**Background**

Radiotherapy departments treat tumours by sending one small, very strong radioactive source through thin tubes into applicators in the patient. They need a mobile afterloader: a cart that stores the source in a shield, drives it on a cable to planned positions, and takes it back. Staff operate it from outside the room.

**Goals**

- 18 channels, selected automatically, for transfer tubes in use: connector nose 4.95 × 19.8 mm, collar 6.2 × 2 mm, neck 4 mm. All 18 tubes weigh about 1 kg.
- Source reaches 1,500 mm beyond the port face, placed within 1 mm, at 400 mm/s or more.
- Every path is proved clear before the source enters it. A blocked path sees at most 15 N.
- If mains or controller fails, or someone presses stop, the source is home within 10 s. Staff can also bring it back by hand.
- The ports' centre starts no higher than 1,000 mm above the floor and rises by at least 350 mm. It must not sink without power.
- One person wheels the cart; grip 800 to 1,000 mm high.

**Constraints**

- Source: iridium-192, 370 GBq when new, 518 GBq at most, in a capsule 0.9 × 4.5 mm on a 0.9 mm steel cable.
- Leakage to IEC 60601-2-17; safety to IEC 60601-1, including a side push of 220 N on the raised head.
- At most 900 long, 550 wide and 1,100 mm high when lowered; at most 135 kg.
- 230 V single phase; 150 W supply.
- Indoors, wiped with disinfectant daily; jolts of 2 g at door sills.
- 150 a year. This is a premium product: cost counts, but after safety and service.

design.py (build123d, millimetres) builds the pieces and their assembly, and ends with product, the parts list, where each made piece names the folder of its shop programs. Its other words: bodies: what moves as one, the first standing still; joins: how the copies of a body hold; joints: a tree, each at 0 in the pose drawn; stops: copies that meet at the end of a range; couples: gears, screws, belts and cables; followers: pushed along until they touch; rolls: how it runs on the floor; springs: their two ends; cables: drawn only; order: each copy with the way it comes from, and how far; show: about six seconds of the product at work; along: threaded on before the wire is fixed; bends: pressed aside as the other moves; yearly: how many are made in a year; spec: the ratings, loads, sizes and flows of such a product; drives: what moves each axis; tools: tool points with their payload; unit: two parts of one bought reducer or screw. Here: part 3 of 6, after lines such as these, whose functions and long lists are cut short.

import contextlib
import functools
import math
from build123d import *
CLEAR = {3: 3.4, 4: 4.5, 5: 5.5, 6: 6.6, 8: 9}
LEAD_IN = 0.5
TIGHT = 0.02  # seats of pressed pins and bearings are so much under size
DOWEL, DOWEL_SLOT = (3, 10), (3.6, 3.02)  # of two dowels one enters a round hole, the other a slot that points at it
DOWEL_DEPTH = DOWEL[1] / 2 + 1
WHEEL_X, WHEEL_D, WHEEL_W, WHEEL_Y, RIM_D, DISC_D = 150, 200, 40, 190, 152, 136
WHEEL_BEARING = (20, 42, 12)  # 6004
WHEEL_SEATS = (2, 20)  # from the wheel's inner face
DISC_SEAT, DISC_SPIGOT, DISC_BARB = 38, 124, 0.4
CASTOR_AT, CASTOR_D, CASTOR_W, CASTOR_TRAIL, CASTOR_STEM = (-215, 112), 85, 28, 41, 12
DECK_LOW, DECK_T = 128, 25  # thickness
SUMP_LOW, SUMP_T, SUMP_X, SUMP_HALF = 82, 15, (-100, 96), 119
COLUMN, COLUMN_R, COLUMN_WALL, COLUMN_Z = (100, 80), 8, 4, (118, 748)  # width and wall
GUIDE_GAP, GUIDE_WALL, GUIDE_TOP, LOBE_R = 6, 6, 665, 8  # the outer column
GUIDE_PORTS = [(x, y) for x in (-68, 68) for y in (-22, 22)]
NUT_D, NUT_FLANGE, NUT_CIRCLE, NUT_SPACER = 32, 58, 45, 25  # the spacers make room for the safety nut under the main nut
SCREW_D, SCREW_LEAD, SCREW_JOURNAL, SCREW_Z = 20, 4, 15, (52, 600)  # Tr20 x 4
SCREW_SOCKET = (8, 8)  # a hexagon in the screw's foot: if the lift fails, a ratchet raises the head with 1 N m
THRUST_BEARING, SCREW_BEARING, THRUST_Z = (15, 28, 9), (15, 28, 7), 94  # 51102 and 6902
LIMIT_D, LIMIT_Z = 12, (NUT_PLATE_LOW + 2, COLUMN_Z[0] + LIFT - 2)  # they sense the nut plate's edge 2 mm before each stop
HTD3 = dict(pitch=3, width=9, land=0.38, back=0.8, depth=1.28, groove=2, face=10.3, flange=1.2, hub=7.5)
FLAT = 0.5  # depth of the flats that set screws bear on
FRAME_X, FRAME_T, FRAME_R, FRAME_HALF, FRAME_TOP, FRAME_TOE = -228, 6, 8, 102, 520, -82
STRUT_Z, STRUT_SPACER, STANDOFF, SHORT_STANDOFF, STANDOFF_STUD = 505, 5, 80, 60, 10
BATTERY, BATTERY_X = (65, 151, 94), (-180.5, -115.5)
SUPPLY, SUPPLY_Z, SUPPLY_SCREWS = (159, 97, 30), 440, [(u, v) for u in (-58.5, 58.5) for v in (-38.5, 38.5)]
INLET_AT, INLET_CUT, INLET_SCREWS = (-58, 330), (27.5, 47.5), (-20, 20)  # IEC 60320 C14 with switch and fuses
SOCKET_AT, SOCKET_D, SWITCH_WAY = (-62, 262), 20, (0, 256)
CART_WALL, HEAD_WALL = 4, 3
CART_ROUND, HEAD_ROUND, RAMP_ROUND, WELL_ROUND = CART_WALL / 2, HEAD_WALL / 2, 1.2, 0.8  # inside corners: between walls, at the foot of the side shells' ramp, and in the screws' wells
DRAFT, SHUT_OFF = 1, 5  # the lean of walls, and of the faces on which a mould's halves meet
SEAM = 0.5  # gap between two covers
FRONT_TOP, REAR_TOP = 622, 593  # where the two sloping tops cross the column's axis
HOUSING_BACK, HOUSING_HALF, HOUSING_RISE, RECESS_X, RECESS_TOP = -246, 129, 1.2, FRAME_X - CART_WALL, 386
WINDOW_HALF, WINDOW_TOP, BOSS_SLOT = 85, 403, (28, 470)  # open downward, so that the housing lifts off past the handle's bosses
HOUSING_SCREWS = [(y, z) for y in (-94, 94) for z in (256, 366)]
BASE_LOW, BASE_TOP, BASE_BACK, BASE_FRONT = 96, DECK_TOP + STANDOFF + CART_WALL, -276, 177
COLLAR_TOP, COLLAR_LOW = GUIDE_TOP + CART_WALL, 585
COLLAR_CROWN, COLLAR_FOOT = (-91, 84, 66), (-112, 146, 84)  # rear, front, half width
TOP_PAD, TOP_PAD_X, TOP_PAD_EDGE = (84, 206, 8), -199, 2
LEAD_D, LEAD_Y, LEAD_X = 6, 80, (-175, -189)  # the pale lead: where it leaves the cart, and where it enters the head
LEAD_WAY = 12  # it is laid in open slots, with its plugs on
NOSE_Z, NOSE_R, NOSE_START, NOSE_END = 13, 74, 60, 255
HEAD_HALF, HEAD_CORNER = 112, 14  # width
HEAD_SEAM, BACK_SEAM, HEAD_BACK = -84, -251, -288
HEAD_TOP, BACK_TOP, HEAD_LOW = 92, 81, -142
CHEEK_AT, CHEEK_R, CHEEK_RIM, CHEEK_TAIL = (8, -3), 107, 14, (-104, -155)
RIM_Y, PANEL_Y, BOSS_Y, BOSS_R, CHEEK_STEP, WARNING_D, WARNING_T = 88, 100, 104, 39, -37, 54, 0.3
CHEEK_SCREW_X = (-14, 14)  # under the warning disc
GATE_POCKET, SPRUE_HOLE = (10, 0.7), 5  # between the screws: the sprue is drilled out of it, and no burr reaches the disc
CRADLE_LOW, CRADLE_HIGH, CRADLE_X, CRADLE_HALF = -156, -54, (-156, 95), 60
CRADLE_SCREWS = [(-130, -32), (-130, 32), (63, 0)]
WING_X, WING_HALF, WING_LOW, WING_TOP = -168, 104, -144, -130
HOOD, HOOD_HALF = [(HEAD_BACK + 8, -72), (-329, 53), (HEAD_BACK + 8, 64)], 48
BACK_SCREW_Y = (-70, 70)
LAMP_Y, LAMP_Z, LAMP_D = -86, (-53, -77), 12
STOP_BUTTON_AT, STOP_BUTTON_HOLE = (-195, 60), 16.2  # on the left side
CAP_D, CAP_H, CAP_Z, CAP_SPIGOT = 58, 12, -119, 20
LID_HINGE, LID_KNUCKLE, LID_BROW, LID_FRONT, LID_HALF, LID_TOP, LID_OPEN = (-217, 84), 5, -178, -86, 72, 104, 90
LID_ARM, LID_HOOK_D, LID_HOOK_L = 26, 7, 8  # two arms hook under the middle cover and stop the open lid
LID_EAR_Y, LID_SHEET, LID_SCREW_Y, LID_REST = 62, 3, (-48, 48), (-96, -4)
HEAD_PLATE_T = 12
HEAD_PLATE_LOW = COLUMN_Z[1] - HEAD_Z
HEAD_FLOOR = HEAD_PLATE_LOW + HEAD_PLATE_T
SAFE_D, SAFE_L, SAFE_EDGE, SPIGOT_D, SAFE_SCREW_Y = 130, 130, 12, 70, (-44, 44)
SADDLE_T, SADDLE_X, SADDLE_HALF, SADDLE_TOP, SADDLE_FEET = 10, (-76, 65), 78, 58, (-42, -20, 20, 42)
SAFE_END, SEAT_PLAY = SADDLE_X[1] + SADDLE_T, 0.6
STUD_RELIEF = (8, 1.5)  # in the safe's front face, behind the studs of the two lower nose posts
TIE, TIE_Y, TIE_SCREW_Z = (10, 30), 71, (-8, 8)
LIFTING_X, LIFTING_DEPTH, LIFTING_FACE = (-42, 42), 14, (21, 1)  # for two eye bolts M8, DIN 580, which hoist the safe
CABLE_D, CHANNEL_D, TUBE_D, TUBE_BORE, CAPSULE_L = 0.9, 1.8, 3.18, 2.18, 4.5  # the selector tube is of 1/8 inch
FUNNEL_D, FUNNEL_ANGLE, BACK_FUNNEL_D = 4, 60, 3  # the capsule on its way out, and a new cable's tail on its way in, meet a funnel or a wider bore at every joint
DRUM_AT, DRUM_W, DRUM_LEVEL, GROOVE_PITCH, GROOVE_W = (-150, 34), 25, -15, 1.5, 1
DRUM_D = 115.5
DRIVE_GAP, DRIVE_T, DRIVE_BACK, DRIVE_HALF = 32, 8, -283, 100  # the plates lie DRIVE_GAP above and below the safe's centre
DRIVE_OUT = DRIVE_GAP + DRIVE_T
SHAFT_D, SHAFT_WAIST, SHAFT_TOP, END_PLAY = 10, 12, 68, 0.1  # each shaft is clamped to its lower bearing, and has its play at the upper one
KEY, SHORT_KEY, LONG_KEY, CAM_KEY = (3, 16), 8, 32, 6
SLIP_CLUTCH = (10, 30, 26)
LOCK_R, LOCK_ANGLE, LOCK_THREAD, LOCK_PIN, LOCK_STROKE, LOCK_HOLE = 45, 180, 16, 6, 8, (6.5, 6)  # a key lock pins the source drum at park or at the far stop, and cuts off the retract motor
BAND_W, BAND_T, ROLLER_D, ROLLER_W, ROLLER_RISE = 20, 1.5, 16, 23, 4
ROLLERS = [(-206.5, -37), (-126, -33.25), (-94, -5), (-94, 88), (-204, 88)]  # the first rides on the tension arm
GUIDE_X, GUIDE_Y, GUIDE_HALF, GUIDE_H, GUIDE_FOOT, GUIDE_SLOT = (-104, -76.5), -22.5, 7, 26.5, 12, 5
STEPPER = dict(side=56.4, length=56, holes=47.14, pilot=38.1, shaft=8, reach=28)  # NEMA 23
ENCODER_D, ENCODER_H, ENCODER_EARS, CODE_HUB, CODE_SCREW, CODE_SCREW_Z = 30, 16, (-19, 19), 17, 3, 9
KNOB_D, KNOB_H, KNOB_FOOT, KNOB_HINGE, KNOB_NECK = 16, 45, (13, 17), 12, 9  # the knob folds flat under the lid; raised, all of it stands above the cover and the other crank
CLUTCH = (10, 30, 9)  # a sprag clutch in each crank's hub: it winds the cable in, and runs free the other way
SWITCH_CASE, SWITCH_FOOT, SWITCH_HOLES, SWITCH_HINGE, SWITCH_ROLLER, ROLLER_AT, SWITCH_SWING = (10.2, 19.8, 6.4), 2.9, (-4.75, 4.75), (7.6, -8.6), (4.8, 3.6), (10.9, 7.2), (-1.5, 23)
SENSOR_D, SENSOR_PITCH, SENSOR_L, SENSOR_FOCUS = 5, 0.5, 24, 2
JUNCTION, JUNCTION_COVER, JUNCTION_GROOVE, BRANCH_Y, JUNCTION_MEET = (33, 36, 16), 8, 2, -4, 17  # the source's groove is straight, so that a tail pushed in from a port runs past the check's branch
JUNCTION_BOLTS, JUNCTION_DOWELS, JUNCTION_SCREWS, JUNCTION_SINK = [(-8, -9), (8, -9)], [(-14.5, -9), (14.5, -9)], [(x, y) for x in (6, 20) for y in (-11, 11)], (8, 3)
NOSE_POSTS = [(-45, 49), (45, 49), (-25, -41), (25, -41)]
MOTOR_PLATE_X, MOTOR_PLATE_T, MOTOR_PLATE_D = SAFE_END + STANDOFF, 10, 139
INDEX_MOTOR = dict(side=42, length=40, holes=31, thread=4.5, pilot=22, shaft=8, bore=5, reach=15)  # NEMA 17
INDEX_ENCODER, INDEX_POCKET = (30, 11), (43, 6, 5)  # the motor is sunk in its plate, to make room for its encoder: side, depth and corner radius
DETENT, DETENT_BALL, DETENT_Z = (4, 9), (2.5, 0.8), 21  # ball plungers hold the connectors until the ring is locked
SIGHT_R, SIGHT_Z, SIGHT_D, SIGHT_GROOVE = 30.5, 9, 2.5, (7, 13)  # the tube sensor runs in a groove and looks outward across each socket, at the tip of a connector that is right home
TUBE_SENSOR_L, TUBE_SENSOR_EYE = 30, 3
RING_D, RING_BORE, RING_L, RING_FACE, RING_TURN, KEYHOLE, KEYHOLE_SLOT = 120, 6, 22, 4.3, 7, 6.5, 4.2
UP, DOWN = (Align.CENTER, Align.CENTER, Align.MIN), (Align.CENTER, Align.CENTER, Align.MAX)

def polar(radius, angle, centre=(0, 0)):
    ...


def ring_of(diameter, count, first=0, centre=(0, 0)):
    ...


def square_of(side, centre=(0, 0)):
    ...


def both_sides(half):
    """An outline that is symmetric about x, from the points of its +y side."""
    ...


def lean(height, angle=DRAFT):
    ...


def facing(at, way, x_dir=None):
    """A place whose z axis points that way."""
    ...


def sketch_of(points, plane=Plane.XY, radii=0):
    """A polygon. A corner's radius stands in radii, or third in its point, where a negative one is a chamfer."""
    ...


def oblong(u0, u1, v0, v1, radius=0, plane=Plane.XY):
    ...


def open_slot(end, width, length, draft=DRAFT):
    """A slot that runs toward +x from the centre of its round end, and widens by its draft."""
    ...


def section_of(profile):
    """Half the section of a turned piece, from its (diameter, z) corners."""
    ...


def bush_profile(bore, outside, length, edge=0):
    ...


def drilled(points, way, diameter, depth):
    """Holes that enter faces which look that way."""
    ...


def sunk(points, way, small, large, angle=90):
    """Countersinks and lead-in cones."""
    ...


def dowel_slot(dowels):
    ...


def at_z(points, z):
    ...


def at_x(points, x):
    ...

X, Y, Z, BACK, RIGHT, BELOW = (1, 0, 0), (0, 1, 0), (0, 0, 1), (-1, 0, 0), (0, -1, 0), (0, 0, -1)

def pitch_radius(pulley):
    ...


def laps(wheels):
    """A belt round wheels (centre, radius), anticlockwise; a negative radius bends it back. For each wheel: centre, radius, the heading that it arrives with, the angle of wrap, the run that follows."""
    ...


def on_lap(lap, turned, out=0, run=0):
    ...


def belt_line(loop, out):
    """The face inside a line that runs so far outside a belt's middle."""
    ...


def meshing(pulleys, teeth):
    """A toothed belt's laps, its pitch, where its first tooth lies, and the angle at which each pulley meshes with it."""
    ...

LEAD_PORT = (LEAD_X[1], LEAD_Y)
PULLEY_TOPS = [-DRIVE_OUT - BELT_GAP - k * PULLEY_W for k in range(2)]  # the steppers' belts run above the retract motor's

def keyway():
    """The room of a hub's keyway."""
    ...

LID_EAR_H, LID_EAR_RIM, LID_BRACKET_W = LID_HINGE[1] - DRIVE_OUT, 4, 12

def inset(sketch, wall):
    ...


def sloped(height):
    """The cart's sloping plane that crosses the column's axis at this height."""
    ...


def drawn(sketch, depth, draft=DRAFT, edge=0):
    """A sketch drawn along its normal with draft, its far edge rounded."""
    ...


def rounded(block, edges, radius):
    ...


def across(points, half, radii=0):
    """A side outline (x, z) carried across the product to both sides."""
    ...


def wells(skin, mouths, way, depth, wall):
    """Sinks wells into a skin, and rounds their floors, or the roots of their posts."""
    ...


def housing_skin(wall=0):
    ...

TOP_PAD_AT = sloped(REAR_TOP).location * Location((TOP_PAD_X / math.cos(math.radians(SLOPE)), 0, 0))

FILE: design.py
LEAD_ON_PAD = (LEAD_X[0] - TOP_PAD_X + 2, LEAD_Y, TOP_PAD[2])
LEAD_EXIT = tuple((TOP_PAD_AT * Location(LEAD_ON_PAD)).position)


def make_top_pad(slotted=True):
    with BuildPart() as pad:
        extrude(oblong(-TOP_PAD[0] / 2, TOP_PAD[0] / 2, -TOP_PAD[1] / 2, TOP_PAD[1] / 2, 10), TOP_PAD[2])
        chamfer(pad.edges().group_by(Axis.Z)[-1], TOP_PAD_EDGE)
        if slotted:
            extrude(open_slot(LEAD_ON_PAD, LEAD_WAY, TOP_PAD[0] / 2, 0), TOP_PAD[2], mode=Mode.SUBTRACT)
    return pad.part


def make_rear_housing(holes=True):
    with BuildPart() as housing:
        add(housing_skin())
        add(housing_skin(CART_WALL), mode=Mode.SUBTRACT)
        half = [(WINDOW_HALF, BASE_TOP - 10), (WINDOW_HALF, WINDOW_TOP, 8), (BOSS_SLOT[0], WINDOW_TOP, 8), (*BOSS_SLOT, 8)]
        window = sketch_of([*half, *[(-p[0], *p[1:]) for p in half[::-1]]], Plane.YZ.offset(HOUSING_BACK - 1))
        extrude(window, FRAME_X - HOUSING_BACK + 2, taper=-DRAFT, mode=Mode.SUBTRACT)
        extrude(TOP_PAD_AT * open_slot(LEAD_ON_PAD, LEAD_WAY + 2, TOP_PAD[0]), CART_WALL + 1, both=True, mode=Mode.SUBTRACT)  # under the pad and the front cover's ear
        if holes:
            drilled(at_x(HOUSING_SCREWS, RECESS_X), BACK, CLEAR[4], CART_WALL)
    return housing.part


@functools.cache
def collar_skin(wall=0):
    with BuildPart(mode=Mode.PRIVATE) as skin:
        loft([oblong(back + wall, front - wall, wall - half, half - wall, half - 20 - wall, Plane.XY.offset(z)) for (back, front, half), z in ((COLLAR_FOOT, COLLAR_LOW), (COLLAR_CROWN, COLLAR_TOP - wall))], ruled=True)
        fillet(skin.faces().sort_by(Axis.Z)[-1].edges(), 5.5 - wall)
    return skin.part


def make_collar(holes=True):
    with BuildPart() as collar:
        add(collar_skin())
        add(collar_skin(CART_WALL), mode=Mode.SUBTRACT)
        split(bisect_by=sloped(FRONT_TOP), keep=Keep.TOP)
        extrude(oblong(-COLUMN[0] / 2 - 1, COLUMN[0] / 2 + 1, -COLUMN[1] / 2 - 1, COLUMN[1] / 2 + 1, COLUMN_R + 1, Plane.XY.offset(GUIDE_TOP - 1)), CART_WALL + 2, taper=DRAFT, mode=Mode.SUBTRACT)
        if holes:
            drilled(at_z(GUIDE_PORTS, COLLAR_TOP), Z, 7.4, CART_WALL)
            sunk(at_z(GUIDE_PORTS, COLLAR_TOP), Z, 7.4, 13.44)
    return collar.part


def head_section(x, wall):
    """The head's section behind the safe: it narrows toward the rear."""
    back = HEAD_SEAM - x
    half, top = HEAD_HALF - lean(back) - wall, HEAD_TOP - (HEAD_TOP - BACK_TOP) * back / (HEAD_SEAM - BACK_SEAM) - wall
    return oblong(-half, half, HEAD_LOW + lean(back) + wall, top, HEAD_CORNER - wall, Plane.YZ.offset(x))


@functools.cache
def middle_skin(wall=0):
    with BuildPart(mode=Mode.PRIVATE) as skin:
        loft([head_section(HEAD_SEAM - SEAM + wall, wall), head_section(BACK_SEAM + wall, wall)], ruled=True)
        if wall:  # outside, the rear cover's rim seats on this corner
            fillet(skin.faces().sort_by(Axis.X)[0].edges(), HEAD_ROUND)
    return skin.part


BACK_SCREWS = [(y, z) for y in BACK_SCREW_Y for z in (HEAD_PLATE_LOW + HEAD_PLATE_T / 2, DRIVE_GAP + DRIVE_T / 2)]
STOP_BUTTON = facing((STOP_BUTTON_AT[0], HEAD_HALF - lean(HEAD_SEAM - STOP_BUTTON_AT[0]), STOP_BUTTON_AT[1]), (-lean(1), 1, 0), Z)


def under_middle_cover():
    """The room for the cradle's wings, and the slot by which the cover slides off the lead."""
    with BuildPart(mode=Mode.PRIVATE) as room:
        add(across([(WING_X - SEAM, -200), (WING_X - SEAM, WING_TOP), (-80, WING_TOP + 1), (-80, -200)], 200))
        extrude(Pos(0, 0, HEAD_LOW + 3 * HEAD_WALL) * open_slot(LEAD_PORT, LEAD_WAY, 30), 60, BELOW)
    return room.part

def make_middle_cover(holes=True):
    with BuildPart() as cover:
        add(middle_skin())
        add(middle_skin(HEAD_WALL), mode=Mode.SUBTRACT)
        add(under_middle_cover(), mode=Mode.SUBTRACT)
        lid_back = LID_HINGE[0] - LID_KNUCKLE - 1
        extrude(sketch_of(both_sides([(lid_back, LID_HALF + SEAM), (-80, LID_HALF + 2)]), Plane.XY.offset(60)), 40, mode=Mode.SUBTRACT)
        window = [(DRIVE_HALF + 2, HEAD_FLOOR - SEAM, 4), (DRIVE_HALF + 2, DRIVE_GAP - 4, 4), (42, DRIVE_GAP - 4, 4), (42, 70, 4)]  # the drives and the board's tray pass through the rear flange
        extrude(sketch_of([*window, *[(-y, z, r) for y, z, r in window[::-1]]], Plane.YZ.offset(BACK_SEAM)), HEAD_WALL, mode=Mode.SUBTRACT)
        if holes:
            drilled(at_x(BACK_SCREWS, BACK_SEAM), BACK, CLEAR[4], HEAD_WALL)
            with Locations(STOP_BUTTON):
                Cylinder(STOP_BUTTON_HOLE / 2, 4 * HEAD_WALL, mode=Mode.SUBTRACT)
    return cover.part


@functools.cache
def back_skin(wall=0):
    with BuildPart(mode=Mode.PRIVATE) as skin:
        loft([head_section(BACK_SEAM, wall), head_section(HEAD_BACK + wall, wall)], ruled=True)
        fillet(skin.faces().sort_by(Axis.X)[0].edges(), 8 - wall)
        hood = extrude(inset(sketch_of(HOOD, Plane.XZ), wall), 80, both=True, mode=Mode.PRIVATE)
        hood &= extrude(sketch_of([(-340, HOOD_HALF - 3 - wall), (-260, HOOD_HALF + 1 - wall), (-260, wall - HOOD_HALF - 1), (-340, wall - HOOD_HALF + 3)]), 100, both=True, mode=Mode.PRIVATE)
        add(rounded(hood, hood.edges().filter_by(lambda e: e.bounding_box().min.X < HEAD_BACK), HEAD_ROUND + HEAD_WALL - wall))
        fillet(skin.edges(Select.NEW), HEAD_ROUND + wall / 2)
        wells(skin, at_x(BACK_SCREWS, HEAD_BACK), BACK, BACK_SEAM - HEAD_BACK - HEAD_WALL, wall)
    return skin.part


def make_rear_cover(holes=True):
    with BuildPart() as cover:
        add(back_skin())
        add(back_skin(HEAD_WALL), mode=Mode.SUBTRACT)
        if holes:
            drilled(at_x(BACK_SCREWS, BACK_SEAM), X, CLEAR[4], HEAD_WALL)
            drilled([(HEAD_BACK, LAMP_Y, z) for z in LAMP_Z], BACK, LAMP_D, HEAD_WALL)
    return cover.part


TIE_FACE = TIE_Y + TIE[0] / 2


def teardrop(shrink, back):
    """The side shell's outline, so much smaller: an arc round the safe, with tangents to the seam and the tail."""
    (x, z), radius, ends = CHEEK_AT, CHEEK_R - shrink, []
    for (px, pz), way in ((CHEEK_TAIL, 1), ((HEAD_SEAM, HEAD_TOP), -1)):
        angle = math.atan2(pz - z, px - x) + way * math.acos(CHEEK_R / math.hypot(px - x, pz - z))
        touch = (x + radius * math.cos(angle), z + radius * math.sin(angle))
        ends.append((touch, (back, touch[1] + (touch[0] - back) / math.tan(angle))))
    (low, tail), (high, brow) = ends
    with BuildSketch() as outline:
        with BuildLine():
            Polyline(high, brow, tail, low)
            ThreePointArc(low, (x + radius, z), high)
        make_face()
    return outline.sketch


def before_head_seam(beyond=0):
    seam, tail = HEAD_SEAM - beyond, CHEEK_TAIL[0] - beyond
    return drawn(sketch_of([(seam, 200), (seam, WING_TOP), (tail, WING_TOP - lean(seam - tail)), (tail, -250), (200, -250), (200, 200)], Plane.XZ), 160, 0.6)


def beside_cradle():
    """The cradle's room between the side shells."""
    half = CRADLE_HALF + SEAM
    room = oblong(CRADLE_X[0], CRADLE_X[1] + 2 * SEAM, -250, CRADLE_HIGH, plane=Plane.XZ)
    return drawn(inset(room, -lean(half, SHUT_OFF)), half, SHUT_OFF)  # the mould shuts on its sides


@functools.cache
def cheek_skin(wall=0):
    """The right side shell, solid."""
    far = -150
    with BuildPart(mode=Mode.PRIVATE) as skin:
        add(drawn(Plane.XZ * teardrop(wall, far), RIM_Y - wall, DRAFT, 6 - wall))
        add(drawn(Plane.XZ.offset(RIM_Y - 8) * teardrop(CHEEK_RIM - 3 + wall * 1.1, far), PANEL_Y - RIM_Y + 8 - wall, 20, 5 - wall))
        with BuildSketch(Plane.XZ.offset(PANEL_Y - 8), mode=Mode.PRIVATE) as boss:
            with Locations((-50, 0)):
                SlotCenterToCenter(100, 2 * (BOSS_R + 3 - wall))
        add(drawn(boss.sketch, BOSS_Y - PANEL_Y + 8 - wall, 15, HEAD_ROUND if wall else 3.5))
        split(bisect_by=Plane.YZ.offset(far + 30))
        for y in (RIM_Y, PANEL_Y):  # the foot of the step that stands on each of these faces
            fillet(skin.edges().filter_by_position(Axis.Y, wall - y - 0.01, wall - y + 0.01).sort_by_distance((0, 0, 0))[0], HEAD_ROUND + wall / 2)
        block = drawn(sketch_of([(far, -149 + wall), (0, -116 + wall), (0, HEAD_TOP + 3 - wall), (far, HEAD_TOP - 3 - wall)], Plane.XZ), HEAD_HALF - wall, DRAFT, HEAD_CORNER - wall)
        ramp = CHEEK_STEP - wall
        block &= extrude(sketch_of([(far, 0), (ramp + 14, 0), (ramp + 14, -80), (ramp - 8, -HEAD_HALF - 2), (far, -HEAD_HALF - 2)]), 200, both=True, mode=Mode.PRIVATE)
        add(rounded(block, block.faces().sort_by(Axis.Y)[0].edges().sort_by(Axis.X)[-1:], HEAD_ROUND + HEAD_WALL - wall))
        add(before_head_seam(5 if wall else 0), mode=Mode.INTERSECT)
        if not wall:
            fillet(skin.edges().sort_by_distance((CHEEK_STEP, -BOSS_Y, 0))[0], RAMP_ROUND)
            sunk([(0, -BOSS_Y, 0)], RIGHT, GATE_POCKET[0], GATE_POCKET[0] + 2 * GATE_POCKET[1])
        wells(skin, [(x, -BOSS_Y, 0) for x in CHEEK_SCREW_X], RIGHT, BOSS_Y - TIE_FACE - HEAD_WALL, wall)
    return skin.part


def make_right_shell(holes=True):
    with BuildPart() as shell:
        add(cheek_skin())
        add(cheek_skin(HEAD_WALL), mode=Mode.SUBTRACT)
        add(nose_skin(-SEAM), mode=Mode.SUBTRACT)
        add(beside_cradle(), mode=Mode.SUBTRACT)
        if holes:
            drilled([(x, -TIE_FACE, 0) for x in CHEEK_SCREW_X], Y, CLEAR[4], HEAD_WALL)
            drilled([(0, -BOSS_Y, 0)], RIGHT, SPRUE_HOLE, HEAD_WALL)
    return shell.part


def make_left_shell(holes=True):
    with BuildPart() as shell:
        add(mirror(make_right_shell(holes), Plane.XZ, mode=Mode.PRIVATE))
    return shell.part


@functools.cache
def cradle_skin(wall=0):
    down = lambda z: Plane((0, 0, z), x_dir=(1, 0, 0), z_dir=(0, 0, -1))
    with BuildPart(mode=Mode.PRIVATE) as skin:
        add(drawn(oblong(CRADLE_X[0] + wall, CRADLE_X[1] - wall, wall - CRADLE_HALF, CRADLE_HALF - wall, 26 - wall, down(CRADLE_HIGH)), CRADLE_HIGH - CRADLE_LOW - wall, DRAFT, 11 - wall))
        add(drawn(oblong(WING_X + 1 + wall, CHEEK_TAIL[0] - 1 - wall, wall - WING_HALF, WING_HALF - wall, 10 - wall, down(CRADLE_HIGH)), CRADLE_HIGH - WING_LOW - wall, 0.6, 7 - wall))
        fillet(skin.edges(Select.NEW).filter_by(lambda e: e.center().Z < CRADLE_HIGH - 1), HEAD_ROUND + wall / 2)
        wells(skin, at_z(CRADLE_SCREWS, CRADLE_LOW), BELOW, HEAD_PLATE_LOW - CRADLE_LOW - HEAD_WALL, wall)
    return skin.part


DETECTOR_CAP = facing((CRADLE_X[1] - lean(CRADLE_HIGH - CAP_Z), 0, CAP_Z), (1, 0, -lean(1)))
CAP = [(0, -HEAD_WALL), (CAP_SPIGOT - 0.1, -HEAD_WALL, -LEAD_IN), (CAP_SPIGOT - 0.1, 0), (CAP_D, 0), (CAP_D, 6, 5), (CAP_D / 2, CAP_H, 30), (0, CAP_H)]


def make_detector_cap():
    with BuildPart() as cap:
        revolve(section_of(CAP), Axis.Z)
    return cap.part


def over_cradle_rim():
    posts = [Pos(*at, HEAD_PLATE_LOW) * Cylinder(9, 5, align=DOWN, mode=Mode.PRIVATE) for at in CRADLE_SCREWS]
    return across([(-250, WING_TOP - 3), (-45, WING_TOP - 3), (-40, -118), (40, -84), (78, CRADLE_HIGH), (78, 0), (-250, 0)], 200) - posts


def make_cradle(holes=True):
    with BuildPart() as cradle:
        add(cradle_skin())
        add(cradle_skin(HEAD_WALL), mode=Mode.SUBTRACT)
        add(over_cradle_rim(), mode=Mode.SUBTRACT)
        add(nose_skin(-SEAM), mode=Mode.SUBTRACT)
        extrude(oblong(-COLUMN[0] / 2 - 1, COLUMN[0] / 2 + 1, -COLUMN[1] / 2 - 1, COLUMN[1] / 2 + 1, COLUMN_R + 1, Plane.XY.offset(CRADLE_LOW)), HEAD_WALL + 1, taper=-DRAFT, mode=Mode.SUBTRACT)
        if holes:
            drilled(at_z(CRADLE_SCREWS, HEAD_PLATE_LOW), Z, CLEAR[4], HEAD_WALL)
            with Locations(DETECTOR_CAP):
                Cylinder(CAP_SPIGOT / 2, 3 * HEAD_WALL, mode=Mode.SUBTRACT)
    return cradle.part


@functools.cache
def nose_skin(wall=0):
    with BuildSketch(Plane.YZ.offset(NOSE_START), mode=Mode.PRIVATE) as root:
        with Locations((0, NOSE_Z)):
            Circle(NOSE_R - wall)
    return drawn(root.sketch, NOSE_END - NOSE_START - wall, 0.6, 7 - wall)


NOSE_WASHER = (4.3, 16, 2)
NOSE_SCREW = (MOTOR_PLATE_X + MOTOR_PLATE_T / 2, 0, NOSE_Z - NOSE_R + lean(MOTOR_PLATE_X - NOSE_START, 0.6))


def under_nose_tongue():
    return across([(NOSE_START - 1, SADDLE_TOP + 4), (SAFE_END + 8, SADDLE_TOP + 2), (SAFE_END + 8, -120), (NOSE_START - 1, -120)], 150)


def make_nose_sleeve(holes=True):
    with BuildPart() as sleeve:
        add(nose_skin())
        add(nose_skin(HEAD_WALL), mode=Mode.SUBTRACT)
        drilled([(NOSE_END, 0, NOSE_Z)], X, RING_D + 2, HEAD_WALL)
        add(under_nose_tongue(), mode=Mode.SUBTRACT)  # only a tongue reaches over the saddle
        if holes:
            drilled([(NOSE_SCREW[0], 0, NOSE_SCREW[2] - 1)], BELOW, CLEAR[4], 3 * HEAD_WALL)
    return sleeve.part


def lid_skin(wall=0):
    (x, z), r = LID_HINGE, LID_KNUCKLE - wall
    low = lambda along: (along, HEAD_TOP - HEAD_WALL - 2 * wall - (HEAD_TOP - BACK_TOP) * (HEAD_SEAM - along) / (HEAD_SEAM - BACK_SEAM))
    with BuildPart(mode=Mode.PRIVATE) as skin:
        with BuildSketch(Plane.XZ):
            with BuildLine():
                heel, toe = (x, z - LID_KNUCKLE - 2 * wall), polar(r, 130, LID_HINGE)
                if wall:
                    Polyline(heel, (x - 6, heel[1]), (x - 6, z - 2), toe)
                else:
                    ThreePointArc(heel, (x - r, z), toe)
                TangentArc((LID_BROW, LID_TOP - wall), toe, tangent=(-1, 0))
                FilletPolyline((LID_BROW, LID_TOP - wall), (LID_FRONT - wall, LID_TOP - wall), low(LID_FRONT - wall), radius=5 - wall)
                Line(low(LID_FRONT - wall), heel)
            make_face()
        extrude(amount=LID_HALF - wall, both=True)
    return skin.part


def make_lid():
    rest, slope = DRIVE_OUT + SHORT_STANDOFF, math.atan2(HEAD_TOP - BACK_TOP, HEAD_SEAM - BACK_SEAM)
    above = (LID_HINGE[1] - HEAD_TOP + HEAD_WALL) * math.cos(slope) + (HEAD_SEAM - LID_HINGE[0]) * math.sin(slope)  # the hinge, over the cover's underside
    hook = polar(LID_ARM, math.degrees(slope - math.asin((above + LID_HOOK_D / 2) / LID_ARM)) - LID_OPEN, LID_HINGE)
    cheek = (LID_EAR_Y + 0.5, LID_HALF - 0.5)
    with BuildPart() as lid:
        add(lid_skin())
        extrude(oblong(-LID_HALF - 0.3, LID_HALF + 0.3, 60, LID_TOP + 0.3, 5, Plane.YZ), -250, mode=Mode.INTERSECT)
        add(lid_skin(HEAD_WALL - 0.5), mode=Mode.SUBTRACT)
        for side in (-1, 1):
            plane = Plane.XZ.offset(side * sum(cheek) / 2)
            add(lid_skin() & extrude(oblong(LID_HINGE[0], LID_BROW, 70, LID_TOP - 1, plane=plane), (cheek[1] - cheek[0]) / 2, both=True, mode=Mode.PRIVATE))
            with BuildSketch(plane):
                SlotCenterPoint(((hook[0] + LID_HINGE[0]) / 2, (hook[1] + LID_HINGE[1]) / 2), hook, 2 * LID_KNUCKLE - 1)
            extrude(amount=(cheek[1] - cheek[0]) / 2, both=True)
            with Locations(facing((hook[0], side * cheek[1], hook[1]), (0, side, 0))):
                Cylinder(LID_HOOK_D / 2, LID_HOOK_L, align=UP)
        with Locations(*[facing((LID_HINGE[0], side * (LID_EAR_Y + 0.5), LID_HINGE[1]), (0, side, 0)) for side in (-1, 1)]):
            with Locations((2, 0, -LID_SHEET / 2 - 0.5)):
                Box(LID_BRACKET_W + 10, 24, LID_SHEET + 1, mode=Mode.SUBTRACT)  # slots for the bracket's ears
        drilled([(LID_HINGE[0], LID_HALF, LID_HINGE[1])], Y, 3.1, 2 * LID_HALF)
        with Locations((*LID_REST, rest)):
            Cylinder(8, LID_TOP - rest - 1, align=UP)
        drilled([(*LID_REST, rest)], BELOW, 10.1, 2)
    return lid.part


def make_warning_disc():
    with BuildPart() as disc:
        Cylinder(WARNING_D / 2, WARNING_T, align=UP)
    return disc.part


# ---------------------------------------------------------------- bought parts, drawn simply

KEY_SIZE = {2: 1.5, 3: 2.5, 4: 3, 5: 4, 6: 5, 8: 6}
BUTTON_HEAD = {4: (7.6, 2.2), 6: (10.5, 3.3), 8: (14, 4.4)}


def turned(profile):
    return revolve(section_of(profile), Axis.Z, mode=Mode.PRIVATE)


def hexagon(across, z, height):
    with BuildSketch(mode=Mode.PRIVATE) as flats:
        RegularPolygon(across / 2, 6, major_radius=False, rotation=30)
    return extrude(Plane.XY.offset(z) * flats.sketch, height, mode=Mode.PRIVATE)


def socket_screw(profile, key):
    with BuildPart() as screw:
        add(turned(profile))
        add(hexagon(key, profile[-1][1], -0.55 * key), mode=Mode.SUBTRACT)
    return screw.part


def shank(size, length):
    return [(0, -length), (size, -length, -0.1 * size)]


def make_cap_screw(size, length):
    head = 1.5 * size + (1 if size > 2 else 0.8)
    return socket_screw([*shank(size, length), (size, 0), (head, 0), (head, size, -0.08 * size), (0, size)], KEY_SIZE[size])


def make_button_screw(size, length):
    head, height = BUTTON_HEAD[size]
    return socket_screw([*shank(size, length), (size, 0), (head, 0), (head, 0.15 * height), (0.8 * head, 0.7 * height, height), (0.5 * head, height), (0, height)], 0.63 * size)


def make_countersunk_screw(size, length):
    return socket_screw([*shank(size, length), (size, -0.62 * size), (2.24 * size, 0), (0, 0)], 0.66 * size)


def make_set_screw(size, length):
    return socket_screw([*shank(size, length), (size, 0), (0, 0)], size / 2)


def make_shoulder_screw(length):
    return socket_screw([*shank(5, 9.5), (5, -2.4), (3.9, -2.4), (3.9, 0), (5.96, 0), (5.96, length), (10, length), (10, length + 4.5, -0.4), (0, length + 4.5)], 3)


def make_bush(bore, outside, length, edge=0):
    """Washers, spacers, dowels, magnets and sleeves."""
    with BuildPart() as bush:
        revolve(section_of(bush_profile(bore, outside, length, edge)), Axis.Z)
    return bush.part


def make_standoff(size, length):
    across, stud = (10, STANDOFF_STUD) if size == 6 else (5.5, 6)
    with BuildPart() as standoff:
        add(hexagon(across, 0, length))
        Cylinder(size / 2, stud, align=DOWN)
        drilled([(0, 0, length)], Z, size, 2 * size)
    return standoff.part


def make_key(length):
    with BuildPart() as key:
        with BuildSketch(Plane.YZ):
            SlotOverall(length, KEY[0], rotation=90)
        extrude(amount=KEY[0])
    return key.part


def make_cam_key():
    with BuildPart() as key:
        Box(KEY[0], KEY[0], CAM_KEY, align=(Align.MIN, Align.CENTER, Align.CENTER))
    return key.part


def make_hexagon_nut(size, across, height):
    with BuildPart() as nut:
        add(hexagon(across, 0, height))
        drilled([(0, 0, height)], Z, size, height)
    return nut.part


def make_inner_ring(size):
    bore, outside, width = size
    return make_bush(bore, bore + 0.32 * (outside - bore), width)


def make_outer_ring(size):
    bore, outside, width = size
    return make_bush(bore + 0.32 * (outside - bore) + 0.4, outside, width, 0.3)


def make_clutch_race():
    with BuildPart() as race:
        add(make_inner_ring((CLUTCH[0] - TIGHT, *CLUTCH[1:])))  # the interference of its n6 seat is drawn in its bore
        add(keyway(), mode=Mode.SUBTRACT)
    return race.part


SLIP_HUB, SLIP_RING = 20, 22  # the wrap spring lies on a ring round the hub's middle


def slip_clutch_seam(gap=0):
    half = SLIP_CLUTCH[2] / 2
    return [(SLIP_HUB + gap, -half), (SLIP_HUB + gap, 3 - half - gap / 2), (SLIP_RING + gap, 3 - half - gap / 2), (SLIP_RING + gap, half - 3 + gap / 2), (SLIP_HUB + gap, half - 3 + gap / 2), (SLIP_HUB + gap, half)]


def make_slip_clutch_hub():
    bore, _, length = SLIP_CLUTCH
    with BuildPart() as hub:
        add(turned([(bore, -length / 2, -LEAD_IN), *slip_clutch_seam(), (bore, length / 2, -LEAD_IN)]))
        add(keyway(), mode=Mode.SUBTRACT)
    return hub.part


def make_slip_clutch_sleeve():
    outside, seam, end = SLIP_CLUTCH[1] + 2 * TIGHT, slip_clutch_seam(0.06), SLIP_CLUTCH[2] / 2 - 0.5
    with BuildPart() as sleeve:
        add(turned([(outside, -end, -LEAD_IN), (seam[0][0], -end), *seam[1:-1], (seam[-1][0], end), (outside, end, -LEAD_IN)]))
    return sleeve.part


KNOB_TONGUE, KNOB_THREAD = (5, 6), 7


def make_crank_pin():
    """The foot of the folding knob: a fork, whose floor and back wall stop the knob's tongue."""
    (d, height), (width, thick) = KNOB_FOOT, KNOB_TONGUE
    with BuildPart() as foot:
        add(turned([(0, 0), (d, 0), (d, height, -1.5), (0, height)]))
        with Locations((-thick / 2, 0, KNOB_HINGE - thick / 2)):
            Box(d, width, height, align=(Align.MIN, Align.CENTER, Align.MIN), mode=Mode.SUBTRACT)
        with Locations(facing((0, 0, KNOB_HINGE), Y)):
            Cylinder(1.25, width)
        drilled([(0, 0, 0)], BELOW, 4, KNOB_THREAD)
    return foot.part


def make_crank_knob():
    """Drawn folded. Its grip spins on its spindle."""
    (width, thick), hinge_at = KNOB_TONGUE, (0, 0, KNOB_HINGE)
    with BuildPart() as knob:
        add(facing(hinge_at, X) * turned([(0, KNOB_NECK), (KNOB_D - 3, KNOB_NECK, -LEAD_IN), (KNOB_D, KNOB_NECK + KNOB_H, 4), (0, KNOB_NECK + KNOB_H)]))
        with Locations(hinge_at):
            Box(KNOB_NECK, width - 0.1, thick, align=(Align.MIN, Align.CENTER, Align.CENTER))
        with Locations(facing(hinge_at, Y)):
            Cylinder(thick / 2 - 0.1, width - 0.1)
            Cylinder(1.28, width, mode=Mode.SUBTRACT)
    return knob.part


LOCK_H = 22


def make_lock_body():
    foot, lip = LOCK_H - 18, LOCK_H - 2
    with BuildPart() as body:
        add(turned([(LOCK_PIN + 0.1, -DRIVE_T), (LOCK_THREAD, -DRIVE_T, -0.6), (LOCK_THREAD, 0), (19, 0), (19, LOCK_H, -1), (10.1, LOCK_H), (10.1, lip), (12.1, lip), (12.1, foot), (LOCK_PIN + 0.1, foot)]))
    return body.part


def make_lock_plunger():
    """Drawn unlocked."""
    tip, foot, lip, top = -DRIVE_T - 1, LOCK_H - 18 + LOCK_STROKE, LOCK_H - 2, LOCK_H + LOCK_STROKE
    with BuildPart() as plunger:
        add(turned([(0, tip), (LOCK_PIN, tip, -1), (LOCK_PIN, foot), (12, foot), (12, lip), (10, lip), (10, top, -0.5), (0, top)]))
        with Locations((0, 0, top)):
            Box(2.3, 6.8, 14, align=DOWN, mode=Mode.SUBTRACT)  # for the key
    return plunger.part


SWITCH_TABS = [(-SWITCH_FOOT - 6.4, y, SWITCH_CASE[2] / 2) for y in (-8, 0.8, 8)]


def make_switch_case():
    with BuildPart() as case:
        with Locations((-SWITCH_FOOT, 0, 0)):
            Box(*SWITCH_CASE, align=(Align.MIN, Align.CENTER, Align.MIN))
        with Locations(*SWITCH_TABS):
            Box(6.4, 0.5, 3.2, align=(Align.MIN, Align.CENTER, Align.CENTER))
        drilled([(0, y, SWITCH_CASE[2]) for y in SWITCH_HOLES], Z, 2.35, SWITCH_CASE[2])
        drilled([(*SWITCH_HINGE, (SWITCH_CASE[2] + SWITCH_ROLLER[1]) / 2 + 0.1)], Z, 1.3, SWITCH_ROLLER[1] + 0.2)
    return case.part


def make_switch_lever():
    """Drawn pressed."""
    (x, y), (u, v) = SWITCH_HINGE, ROLLER_AT
    with BuildPart() as lever:
        with BuildSketch(Plane.XY.offset(SWITCH_CASE[2] / 2)):
            with Locations(SWITCH_HINGE):
                Circle(0.6)
            with Locations(ROLLER_AT):
                Circle(SWITCH_ROLLER[0] / 2)
            add(sketch_of([(x + 0.15, y), (x + 0.55, v - 1), (u, v - 1), (u, v + 1), (x + 0.25, v + 1), (x - 0.15, y)]))
        extrude(amount=SWITCH_ROLLER[1] / 2, both=True)
    return lever.part


def make_ball_plunger():
    """Its ball looks along z."""
    ball, stroke = DETENT_BALL
    with BuildPart() as plunger:
        add(turned([*shank(*DETENT), (DETENT[0], 0, -0.3), (0, 0)]))
        with Locations((0, 0, stroke - ball / 2)):
            Sphere(ball / 2)
        with Locations((0, 0, -DETENT[1])):
            Box(DETENT[0], 0.6, 1.6, mode=Mode.SUBTRACT)
    return plunger.part


def make_housing_washer():
    """With the ring of balls."""
    return make_bush(THRUST_BEARING[0] + 1, THRUST_BEARING[1], THRUST_BEARING[2] - 3, 0.3)


def make_shaft_washer():
    bore, outside, height = THRUST_BEARING
    with BuildPart() as washer:
        add(turned([(bore, height - 3), (outside - 0.2, height - 3), (outside - 0.2, height, -0.3), (bore, height)]))
    return washer.part


def make_wheel_centre():
    bore, width, (inner, outer) = WHEEL_BEARING[1] - 0.08, WHEEL_BEARING[2], WHEEL_SEATS
    hub, groove = bore + 14, DISC_SPIGOT + 2 * DISC_BARB + 0.6
    with BuildPart() as centre:
        add(turned([(bore - 6, inner + width), (bore, inner + width), (bore, inner), (hub, inner), (hub + 4, 12, 3), (RIM_D - 14, 12, 3), (RIM_D - 12, 1), (RIM_D, 1), (RIM_D, WHEEL_W - 1), (DISC_D + 3, WHEEL_W - 1),
                    (DISC_D + 1, DISC_SEAT), (DISC_SPIGOT, DISC_SEAT), (DISC_SPIGOT, DISC_SEAT - 5), (groove, DISC_SEAT - 5), (groove, DISC_SEAT - 9), (DISC_SPIGOT - 2, outer, 3), (hub + 4, outer, 3),
                    (hub, outer + width), (bore, outer + width), (bore, outer), (bore - 6, outer)]))
    return centre.part


def make_tyre():
    with BuildPart() as tyre:
        add(turned([(RIM_D, 0), (WHEEL_D, 0, 13), (WHEEL_D, WHEEL_W, 13), (RIM_D, WHEEL_W)]))
    return tyre.part


CASTOR_HEAD, CASTOR_CUP, CASTOR_SHEET, CASTOR_HUB = 54, 12, 2.5, CASTOR_W + 4
CASTOR_AXLE = (-CASTOR_TRAIL, 0, CASTOR_D / 2 - DECK_LOW)


def make_castor_head():
    under = -CASTOR_CUP - CASTOR_SHEET - 0.4
    with BuildPart() as head:
        add(turned([(0, under - 2), (17, under - 2), (17, under), (12, under), (12, -CASTOR_CUP), (CASTOR_HEAD, -CASTOR_CUP), (CASTOR_HEAD, 0, 5), (CASTOR_STEM, 0), (CASTOR_STEM, DECK_T, -1), (0, DECK_T)]))
    return head.part


def make_castor_fork():
    (x, _, z), top, rim = CASTOR_AXLE, -CASTOR_CUP - 0.2, CASTOR_D / 2
    with BuildPart() as fork:
        with BuildSketch(Plane.XY.offset(top)):
            Circle(CASTOR_HEAD / 2)
            Rectangle(CASTOR_HEAD - 10, CASTOR_HUB + 2 * CASTOR_SHEET)
        extrude(amount=-CASTOR_SHEET)
        for side in (-1, 1):
            leg = sketch_of([(22, top), (-22, top), (x - 24, z + rim + 6, 12), (x - 10, z - 11, 8), (x + 9, z - 11, 8), (22, top - 22, 15)], Plane.XZ.offset(side * (CASTOR_HUB + CASTOR_SHEET) / 2))
            extrude(leg, CASTOR_SHEET / 2, both=True)
            with Locations(facing((x - 9, side * (CASTOR_HUB / 2 + CASTOR_SHEET), z + rim + 4), (0, side, 0))):
                Cylinder(4, 1.5, align=UP)  # the pedal's rivet
        add(across([(x - 8, z + rim + 9), (x - 34, z + rim + 3), (x - 52, z + rim - 5), (x - 52, z + rim - 8), (x - 33, z + rim), (x - 8, z + rim + 6)], CASTOR_HUB / 2))  # the brake pedal, released
        with Locations(facing(CASTOR_AXLE, Y)):
            Cylinder(7, CASTOR_HUB + 2 * CASTOR_SHEET + 7)
            Cylinder(7, CASTOR_HUB, mode=Mode.SUBTRACT)
            Cylinder(4, CASTOR_HUB)
        drilled([(0, 0, top)], Z, 12.2, CASTOR_SHEET)
    return fork.part


def make_castor_wheel():
    half = [(8.2, CASTOR_HUB / 2 - 0.2), (20, CASTOR_HUB / 2 - 0.2), (CASTOR_D - 32, CASTOR_W / 2), (CASTOR_D - 32, 6), (CASTOR_D - 24, 6), (CASTOR_D - 22, CASTOR_W / 2), (CASTOR_D, CASTOR_W / 2, 7)]  # with its thread guard
    with BuildPart() as wheel:
        add(facing(CASTOR_AXLE, Y) * turned([*[(p[0], -p[1], *p[2:]) for p in half], *half[::-1]]))
    return wheel.part


SCREW_COLLAR_Z = THRUST_Z + THRUST_BEARING[2]
NUT_FLANGE_T, NUT_L, NUT_SPIGOT, SAFETY_NUT_L, SAFETY_GAP, NUT_PINS = 10, 40, 8, 20, 2, ring_of(26, 2, 45)
LIFT_PULLEY_Z, STEPPER_PULLEY_Z, RETRACT_PULLEY_Z = SUMP_LOW - 1, *[top + HTD3["hub"] for top in PULLEY_TOPS]  # where their hubs end; they hang below


def make_lead_screw():
    low, top = SCREW_Z
    with BuildPart() as screw:
        add(turned([(0, low), (SCREW_JOURNAL, low, -1), (SCREW_JOURNAL, SCREW_COLLAR_Z), (26, SCREW_COLLAR_Z), (26, SCREW_COLLAR_Z + 4), (SCREW_D, SCREW_COLLAR_Z + 4), (SCREW_D, top, -2), (0, top)]))
        with Locations((SCREW_JOURNAL - FLAT, 0, LIFT_PULLEY_Z)):
            Box(SCREW_JOURNAL, SCREW_JOURNAL, 30, align=DOWN, mode=Mode.SUBTRACT)
        add(hexagon(SCREW_SOCKET[0], low, SCREW_SOCKET[1]), mode=Mode.SUBTRACT)
    return screw.part


def make_lead_nut():
    bore, body, top = SCREW_D + 0.1, NUT_D - 0.05, NUT_L - NUT_SPIGOT
    with BuildPart() as nut:
        add(turned([(bore, -NUT_SPIGOT), (body, -NUT_SPIGOT), (body, 0), (NUT_FLANGE, 0), (NUT_FLANGE, NUT_FLANGE_T), (body, NUT_FLANGE_T), (body, top, -1), (bore, top)]))
        drilled(at_z(ring_of(NUT_CIRCLE, 4), NUT_FLANGE_T), Z, CLEAR[6], NUT_FLANGE_T)
        drilled(at_z(NUT_PINS, -NUT_SPIGOT), BELOW, 3.1, NUT_SPIGOT)
    return nut.part


def make_safety_nut():
    """It runs unloaded under the main nut, whose holes hold its pins. Wear closes the gap; if the main nut strips, it lands on this one."""
    top = -NUT_SPIGOT - SAFETY_GAP
    with BuildPart() as nut:
        with Locations((0, 0, top - SAFETY_NUT_L)):
            add(make_bush(SCREW_D + 0.1, NUT_D - 0.05, SAFETY_NUT_L, LEAD_IN))
        with Locations(*at_z(NUT_PINS, top)):
            Cylinder(1.5, NUT_SPIGOT - 1, align=UP)
    return nut.part


MOTOR_JOURNAL, MOTOR_THREAD = 10, 8


def make_gear_motor(size):
    d, length = size["d"], size["length"]
    with BuildPart() as case:
        add(turned([(0, -length), (d - 1, -length, 2), (d - 1, -0.4 * length), (d, -0.4 * length), (d, 0, -0.5), (size["pilot"] - 0.05, 0), (size["pilot"] - 0.05, 2), (0, 2)]))
        drilled([(0, 0, 2)], Z, size["shaft"] + 0.1, MOTOR_JOURNAL + 2.1)
        drilled(at_z(ring_of(size["circle"], 4, 45), 0), Z, size["screw"], MOTOR_THREAD)
    return case.part


def make_stepper():
    side = STEPPER["side"]
    with BuildPart() as case:
        extrude(oblong(-side / 2, side / 2, -side / 2, side / 2, 4), -STEPPER["length"])
        for u, v in square_of(side):
            extrude(oblong(u - 10, u + 10, v - 10, v + 10, 5, Plane.XY.offset(-5)), -STEPPER["length"], mode=Mode.SUBTRACT)
        Cylinder(STEPPER["pilot"] / 2, 1.6, align=UP)
        drilled([(0, 0, 1.6)], Z, STEPPER["shaft"] + 0.1, MOTOR_JOURNAL + 1.7)
        drilled(at_z(square_of(STEPPER["holes"]), 0), Z, 5.1, 5)
    return case.part


def make_index_motor():
    """With its encoder."""
    half, length = INDEX_MOTOR["side"] / 2, INDEX_MOTOR["length"]
    with BuildPart() as case:
        extrude(oblong(-half, half, -half, half, -4), -length)
        with Locations((0, 0, -length)):
            Cylinder(INDEX_ENCODER[0] / 2, INDEX_ENCODER[1], align=DOWN)
        Cylinder(INDEX_MOTOR["pilot"] / 2 - 0.02, 2, align=UP)
        drilled([(0, 0, 2)], Z, INDEX_MOTOR["shaft"] + 0.1, length + INDEX_ENCODER[1] + 2)
        drilled(at_z(square_of(INDEX_MOTOR["holes"]), 0), Z, 3, INDEX_MOTOR["thread"])
    return case.part


def make_motor_shaft(size, inside=MOTOR_JOURNAL, bore=0):
    d = size["shaft"]
    with BuildPart() as shaft:
        add(turned([(bore, -inside), (d, -inside), (d, size["reach"], -0.4), (bore, size["reach"])]))
        with Locations((d - FLAT, 0, 4)):
            Box(d, d, size["reach"], align=UP, mode=Mode.SUBTRACT)
    return shaft.part


def make_pulley(size):
    form, radius = size["form"], pitch_radius(size) - size["form"]["land"]
    face = form["hub"] + form["flange"]
    groove = sketch_of([(0.3, -form["groove"] / 2), (0.3, form["groove"] / 2), (-form["depth"], 0.3 * form["groove"]), (-form["depth"], -0.3 * form["groove"])])
    with BuildPart() as pulley:
        with BuildSketch(Plane.XY.offset(face)):
            Circle(radius)
            with PolarLocations(radius, size["teeth"]):
                add(groove, mode=Mode.SUBTRACT)
        extrude(amount=form["face"])
        with Locations((0, 0, form["hub"]), (0, 0, face + form["face"])):
            Cylinder(radius + 1.3 * form["depth"], form["flange"], align=UP)
        if "hub" in size:
            Cylinder(size["hub"] / 2, form["hub"], align=UP)
            drilled([(size["hub"] / 2, 0, form["hub"] / 2)], X, size["screw"], size["hub"] / 2)
        Cylinder(size["bore"] / 2, 80, mode=Mode.SUBTRACT)
    return pulley.part


def pulley_screw(size):
    """How far from the axis its set screw begins and ends."""
    return size["bore"] / 2 - FLAT, size["bore"] / 2 - FLAT + size["screw"]


def make_pulley_screw(size):
    with BuildPart() as screw:
        add(facing((pulley_screw(size)[1], 0, size["form"]["hub"] / 2), X) * make_set_screw(size["screw"], size["screw"]))
    return screw.part


def belt_middle(form):
    return form["hub"] + form["flange"] + form["face"] / 2


def make_belt(pulleys, teeth):
    form = pulleys[0][1]["form"]
    loop, pitch, first, _ = meshing(pulleys, teeth)

    def point(along, out):
        along %= pitch * teeth
        for lap in loop:
            arc = lap[1] * lap[3]
            if along <= arc + lap[4] + 1e-9:
                return (*on_lap(lap, min(along, arc) / lap[1], out, max(along - arc, 0)), 0)
            along -= arc + lap[4]

    root, tip = 0.04 - form["land"], 0.15 - form["land"] - form["depth"]
    tooth = [(-0.46 * form["groove"], root), (-0.26 * form["groove"], tip), (0.26 * form["groove"], tip), (0.46 * form["groove"], root)]
    inside = Wire.make_polygon([point(first + k * pitch + along, out) for k in range(teeth) for along, out in tooth])
    with BuildPart() as belt:
        extrude(Face(belt_line(loop, form["back"]).wire(), [inside]), form["width"] / 2, both=True)
    return belt.part


BAND_R = (ROLLER_D + BAND_T) / 2
BAND_LOOP = [(ROLLERS[1], BAND_R), (DRUM_AT, -(DRUM_D + BAND_T) / 2), *[(centre, BAND_R) for centre in (*ROLLERS[2:], ROLLERS[0])]]


def make_band():
    """The flat belt that holds the cable in its groove, so that the drum can push it."""
    loop = laps(BAND_LOOP)
    with BuildPart() as band:
        extrude(Face(belt_line(loop, BAND_T / 2).wire(), [belt_line(loop, -BAND_T / 2).wire()]), BAND_W / 2, both=True)
    return band.part


ROLLER_STUD, ROLLER_LOW = ROLLER_RISE + DRIVE_T - 1, DRIVE_GAP + DRUM_LEVEL - ROLLER_RISE - ROLLER_W / 2


def make_roller_stud():
    top = ROLLER_LOW + ROLLER_W
    return socket_screw([*shank(5, ROLLER_STUD), (5, 0), (10, 0), (10, ROLLER_LOW - 0.1), (8, ROLLER_LOW - 0.1), (8, top + 0.1), (10, top + 0.1), (10, top + 2), (0, top + 2)], 4)


def make_roller():
    half = [(8.05, 0), (ROLLER_D + 2 * BAND_T, 0), (ROLLER_D + 2 * BAND_T, 1.2), (ROLLER_D, 1.2)]
    with BuildPart() as roller:
        add(turned([*[(d, ROLLER_LOW + z) for d, z in half], *[(d, ROLLER_LOW + ROLLER_W - z) for d, z in half[::-1]]]))
    return roller.part

def make_encoder():
    with BuildPart() as case:
        with BuildSketch():
            SlotCenterToCenter(2 * ENCODER_EARS[1], 8, rotation=90)
        extrude(amount=3)
        Cylinder(ENCODER_D / 2, ENCODER_H, align=UP)
        add(turned([(0, 0), (SHAFT_D + 4.2, 0), (SHAFT_D + 4.2, 3), (26, 3), (26, 13), (SHAFT_D + 1, 13), (SHAFT_D + 1, ENCODER_H), (0, ENCODER_H)]), mode=Mode.SUBTRACT)
        drilled([(0, y, 3) for y in ENCODER_EARS], Z, CLEAR[3], 3)
        drilled([(-ENCODER_D / 2, 0, CODE_SCREW_Z)], BACK, 4, 3)  # a key reaches the hub's set screw
    return case.part


def make_code_wheel():
    with BuildPart() as wheel:
        add(turned([(SHAFT_D, 2), (SHAFT_D + 4, 2), (SHAFT_D + 4, 5), (25, 5), (25, 6), (CODE_HUB, 6), (CODE_HUB, 12), (SHAFT_D, 12)]))
        drilled([(-CODE_HUB / 2, 0, CODE_SCREW_Z)], BACK, CODE_SCREW, CODE_HUB / 2)
    return wheel.part


def make_code_wheel_screw():
    with BuildPart() as screw:
        add(facing((-SHAFT_D / 2 - CODE_SCREW, 0, CODE_SCREW_Z), BACK) * make_set_screw(CODE_SCREW, CODE_SCREW))
    return screw.part


SAFE_CHANNELS = {"check": [(-SAFE_END, GUIDE_Y, DRUM_LEVEL), (0, -22, 10), (SAFE_END, BRANCH_Y, NOSE_Z)],
                 "source": [(-SAFE_END, -GUIDE_Y, -DRUM_LEVEL), (-36, 10, 13), (0, 0, 0), (36, -5, 9), (SAFE_END, 0, NOSE_Z)]}
JUNCTION_TAPS, SAFE_DOWELS = [[(y, NOSE_Z + z) for y, z in points] for points in (JUNCTION_BOLTS, JUNCTION_DOWELS)]
LIFTING_TAPS = [(x, 0, SAFE_D / 2 - LIFTING_FACE[1]) for x in LIFTING_X]


def safe_channel(name):
    return Edge.make_spline([Vector(p) for p in SAFE_CHANNELS[name]], tangents=[Vector(X), Vector(X)])


def parked(name):
    """Where a capsule parks, halfway through the safe; z runs along its channel."""
    at = SAFE_CHANNELS[name][len(SAFE_CHANNELS[name]) // 2]
    return Plane(at, z_dir=safe_channel(name).tangent_at(at)).location


def make_safe():
    """The source parks at its centre. Its channel winds like a corkscrew, with bends of R30 or more, so that every ray from there crosses 45 mm of tungsten at least."""
    half = [(0, SAFE_END), (SPIGOT_D, SAFE_END, -LEAD_IN), (SPIGOT_D, SAFE_L / 2), (SAFE_D, SAFE_L / 2, -SAFE_EDGE)]
    with BuildPart() as safe:
        add(Rot(0, 90, 0) * turned([*[(p[0], -p[1], *p[2:]) for p in half], *half[::-1]]))
        for name, points in SAFE_CHANNELS.items():
            with BuildSketch(Plane(points[0], z_dir=X)):
                Circle(CHANNEL_D / 2)
            sweep(path=safe_channel(name), mode=Mode.SUBTRACT)
            sunk(points[:1], BACK, CHANNEL_D - 0.6, FUNNEL_D, FUNNEL_ANGLE)
            sunk(points[-1:], X, CHANNEL_D - 0.6, BACK_FUNNEL_D, FUNNEL_ANGLE)
        drilled([(SAFE_L / 2, y, 0) for y in SAFE_SCREW_Y], X, 8, 14)
        drilled(at_x(NOSE_POSTS[2:], SAFE_L / 2), X, *STUD_RELIEF)
        drilled(at_x(JUNCTION_TAPS, SAFE_END), X, 4, 12)
        drilled(at_x(SAFE_DOWELS[:1], SAFE_END), X, DOWEL[0], DOWEL_DEPTH)
        extrude(Plane.YZ.offset(SAFE_END) * dowel_slot(SAFE_DOWELS), -DOWEL_DEPTH, mode=Mode.SUBTRACT)
        drilled([(x, 0, SAFE_D / 2) for x in LIFTING_X], Z, *LIFTING_FACE)
        drilled(LIFTING_TAPS, Z, 8, LIFTING_DEPTH)
    return safe.part


LIMIT_L, DETECTOR = 45, (44, 14)


def make_optical_sensor():
    """It looks along -z from z = 0."""
    with BuildPart() as sensor:
        add(turned([(0, 0), (SENSOR_D, 0, -0.3), (SENSOR_D, SENSOR_L - 4), (4, SENSOR_L - 4), (4, SENSOR_L), (0, SENSOR_L)]))
    return sensor.part


def make_tube_sensor():
    """It looks along x, from a window near its tip at z = 0."""
    with BuildPart() as sensor:
        add(turned([(0, 0), (SENSOR_D, 0, -0.3), (SENSOR_D, TUBE_SENSOR_L - 4), (4, TUBE_SENSOR_L - 4), (4, TUBE_SENSOR_L), (0, TUBE_SENSOR_L)]))
        drilled([(SENSOR_D / 2, 0, TUBE_SENSOR_EYE)], X, SIGHT_D, 0.6)
    return sensor.part


def make_sensor_nut():
    with BuildPart() as nut:
        add(hexagon(7, 0, 2.5))
        drilled([(0, 0, 2.5)], Z, SENSOR_D, 2.5)
    return nut.part


def make_limit_switch():
    with BuildPart() as switch:
        add(turned(bush_profile(0, LIMIT_D, LIMIT_L, 0.5)))
        add(hexagon(17, GUIDE_WALL, 4))
    return switch.part


def make_detector():
    with BuildPart() as detector:
        add(turned([*shank(6, 8), (6, 0), (DETECTOR[0], 0), (*DETECTOR, 2), (0, DETECTOR[1])]))
    return detector.part


BATTERY_TABS = [(x, BATTERY[1] / 2 - 15, BATTERY[2]) for x in (-22, 22)]


def make_battery():
    with BuildPart() as battery:
        extrude(oblong(-BATTERY[0] / 2, BATTERY[0] / 2, -BATTERY[1] / 2, BATTERY[1] / 2, 3), BATTERY[2])
        chamfer(battery.edges().group_by(Axis.Z)[-1], 1.5)
        with Locations(*BATTERY_TABS):
            Box(4.8, 8, 6, align=UP)
    return battery.part


def make_supply():
    length, width, height = SUPPLY
    with BuildPart() as supply:
        Box(*SUPPLY, align=UP)
        with Locations((-length / 2, 0, 14)):  # the terminals' end
            Box(34, width - 8, height, align=UP, mode=Mode.SUBTRACT)
        with Locations((-length / 2 + 8, 0, 14)), GridLocations(0, 9.5, 1, 7):
            Cylinder(3, 3, align=UP)
        with Locations((8, 0, height)), GridLocations(12, 0, 10, 1):
            Box(4, width - 24, 2, mode=Mode.SUBTRACT)
        drilled(at_z(SUPPLY_SCREWS, 0), BELOW, 3, 5)
    return supply.part


INLET_FLANGE, INLET_MOUTH, INLET_DEPTH = 3, -13.5, 24


def coupler_section():
    return sketch_of([(x, y + INLET_MOUTH) for x, y in ((-12.3, -8.3), (12.3, -8.3), (12.3, 3.3), (7.3, 8.3), (-7.3, 8.3), (-12.3, 3.3))], Plane.XY.offset(INLET_FLANGE))


def make_inlet():
    with BuildPart() as inlet:
        extrude(sketch_of(both_sides([(-26, 4), (-15.5, 25.5), (15.5, 25.5), (26, 4)]), radii=2), INLET_FLANGE)
        extrude(oblong(0.2 - INLET_CUT[0] / 2, INLET_CUT[0] / 2 - 0.2, 0.2 - INLET_CUT[1] / 2, INLET_CUT[1] / 2 - 0.2, 2.3), -INLET_DEPTH)
        extrude(coupler_section(), -16.5, mode=Mode.SUBTRACT)
        with Locations((0, 14, INLET_FLANGE)):
            Box(18, 12.6, 5)  # the rocker
        with Locations(*[(x, 0, -INLET_DEPTH) for x in (-7, 0, 7)]):
            Box(0.8, 4.8, 16)
        drilled([(x, 0, INLET_FLANGE) for x in INLET_SCREWS], Z, CLEAR[3], INLET_FLANGE)
        sunk([(x, 0, INLET_FLANGE) for x in INLET_SCREWS], Z, 3, 6.72)
    return inlet.part


MAINS_PLUG_L, CONSOLE_PLUG_L, CONSOLE_BOOT_L, SOCKET_FLANGE = 56, 58, 48, 3


def make_mains_plug():
    with BuildPart() as plug:
        extrude(offset(coupler_section(), 0.03, kind=Kind.INTERSECTION, mode=Mode.PRIVATE), -16.5)
        extrude(oblong(-14, 14, INLET_MOUTH - 10, INLET_MOUTH + 10, 5, Plane.XY.offset(INLET_FLANGE)), 32, taper=4)
        with Locations((0, INLET_MOUTH, INLET_FLANGE + 32)):
            Cone(6.5, 4.5, MAINS_PLUG_L - INLET_FLANGE - 32, align=UP)
    return plug.part


def make_console_socket():
    with BuildPart() as socket:
        add(turned([(0, -18), (16, -18), (16, -10), (SOCKET_D, -10, -1), (SOCKET_D, 0), (26, 0), (26, SOCKET_FLANGE), (18, SOCKET_FLANGE), (18, SOCKET_FLANGE + 10, -0.5), (0, SOCKET_FLANGE + 10)]))
    return socket.part


def make_console_plug():
    with BuildPart() as plug:
        add(turned([(0, 10), (18, 10), (18, 0), (25, 0, -1), (25, 20, -1), (21, 20), (21, 44), (23, 44), (23, CONSOLE_PLUG_L, -2), (0, CONSOLE_PLUG_L)]))
    return plug.part


def make_console_boot():
    with BuildPart() as boot:
        with Locations((0, 0, CONSOLE_PLUG_L)):
            Cone(8.5, 5.5, CONSOLE_BOOT_L, align=UP)
    return boot.part


def make_earth_stud():
    with BuildPart() as stud:
        add(turned([*shank(6, FRAME_T), (6, 0), (6, 26, 2), (0, 26)]))
        add(hexagon(12, 0, 6))
    return stud.part


BONDING_PLUG_L, LOCK_WASHER, NUT_T, TERMINAL_T, TERMINAL_END = 52, (6.4, 11, 0.7), 5.2, 0.8, (21.5, 0, 2)


def make_bonding_plug():
    with BuildPart() as plug:
        add(turned([(0, 26.5), (5.95, 26.5), (5.95, 8), (11, 8, -1), (11, 38, -1), (8, 38), (7, BONDING_PLUG_L), (0, BONDING_PLUG_L)]))
    return plug.part


def make_ring_terminal():
    with BuildPart() as terminal:
        with BuildSketch():
            Circle(6)
            Rectangle(12, 3.4, align=(Align.MIN, Align.CENTER))
            Circle(3.2, mode=Mode.SUBTRACT)
        extrude(amount=TERMINAL_T)
        with Locations(facing(TERMINAL_END, X)):
            Cylinder(2.45, 10.5, align=DOWN)
    return terminal.part
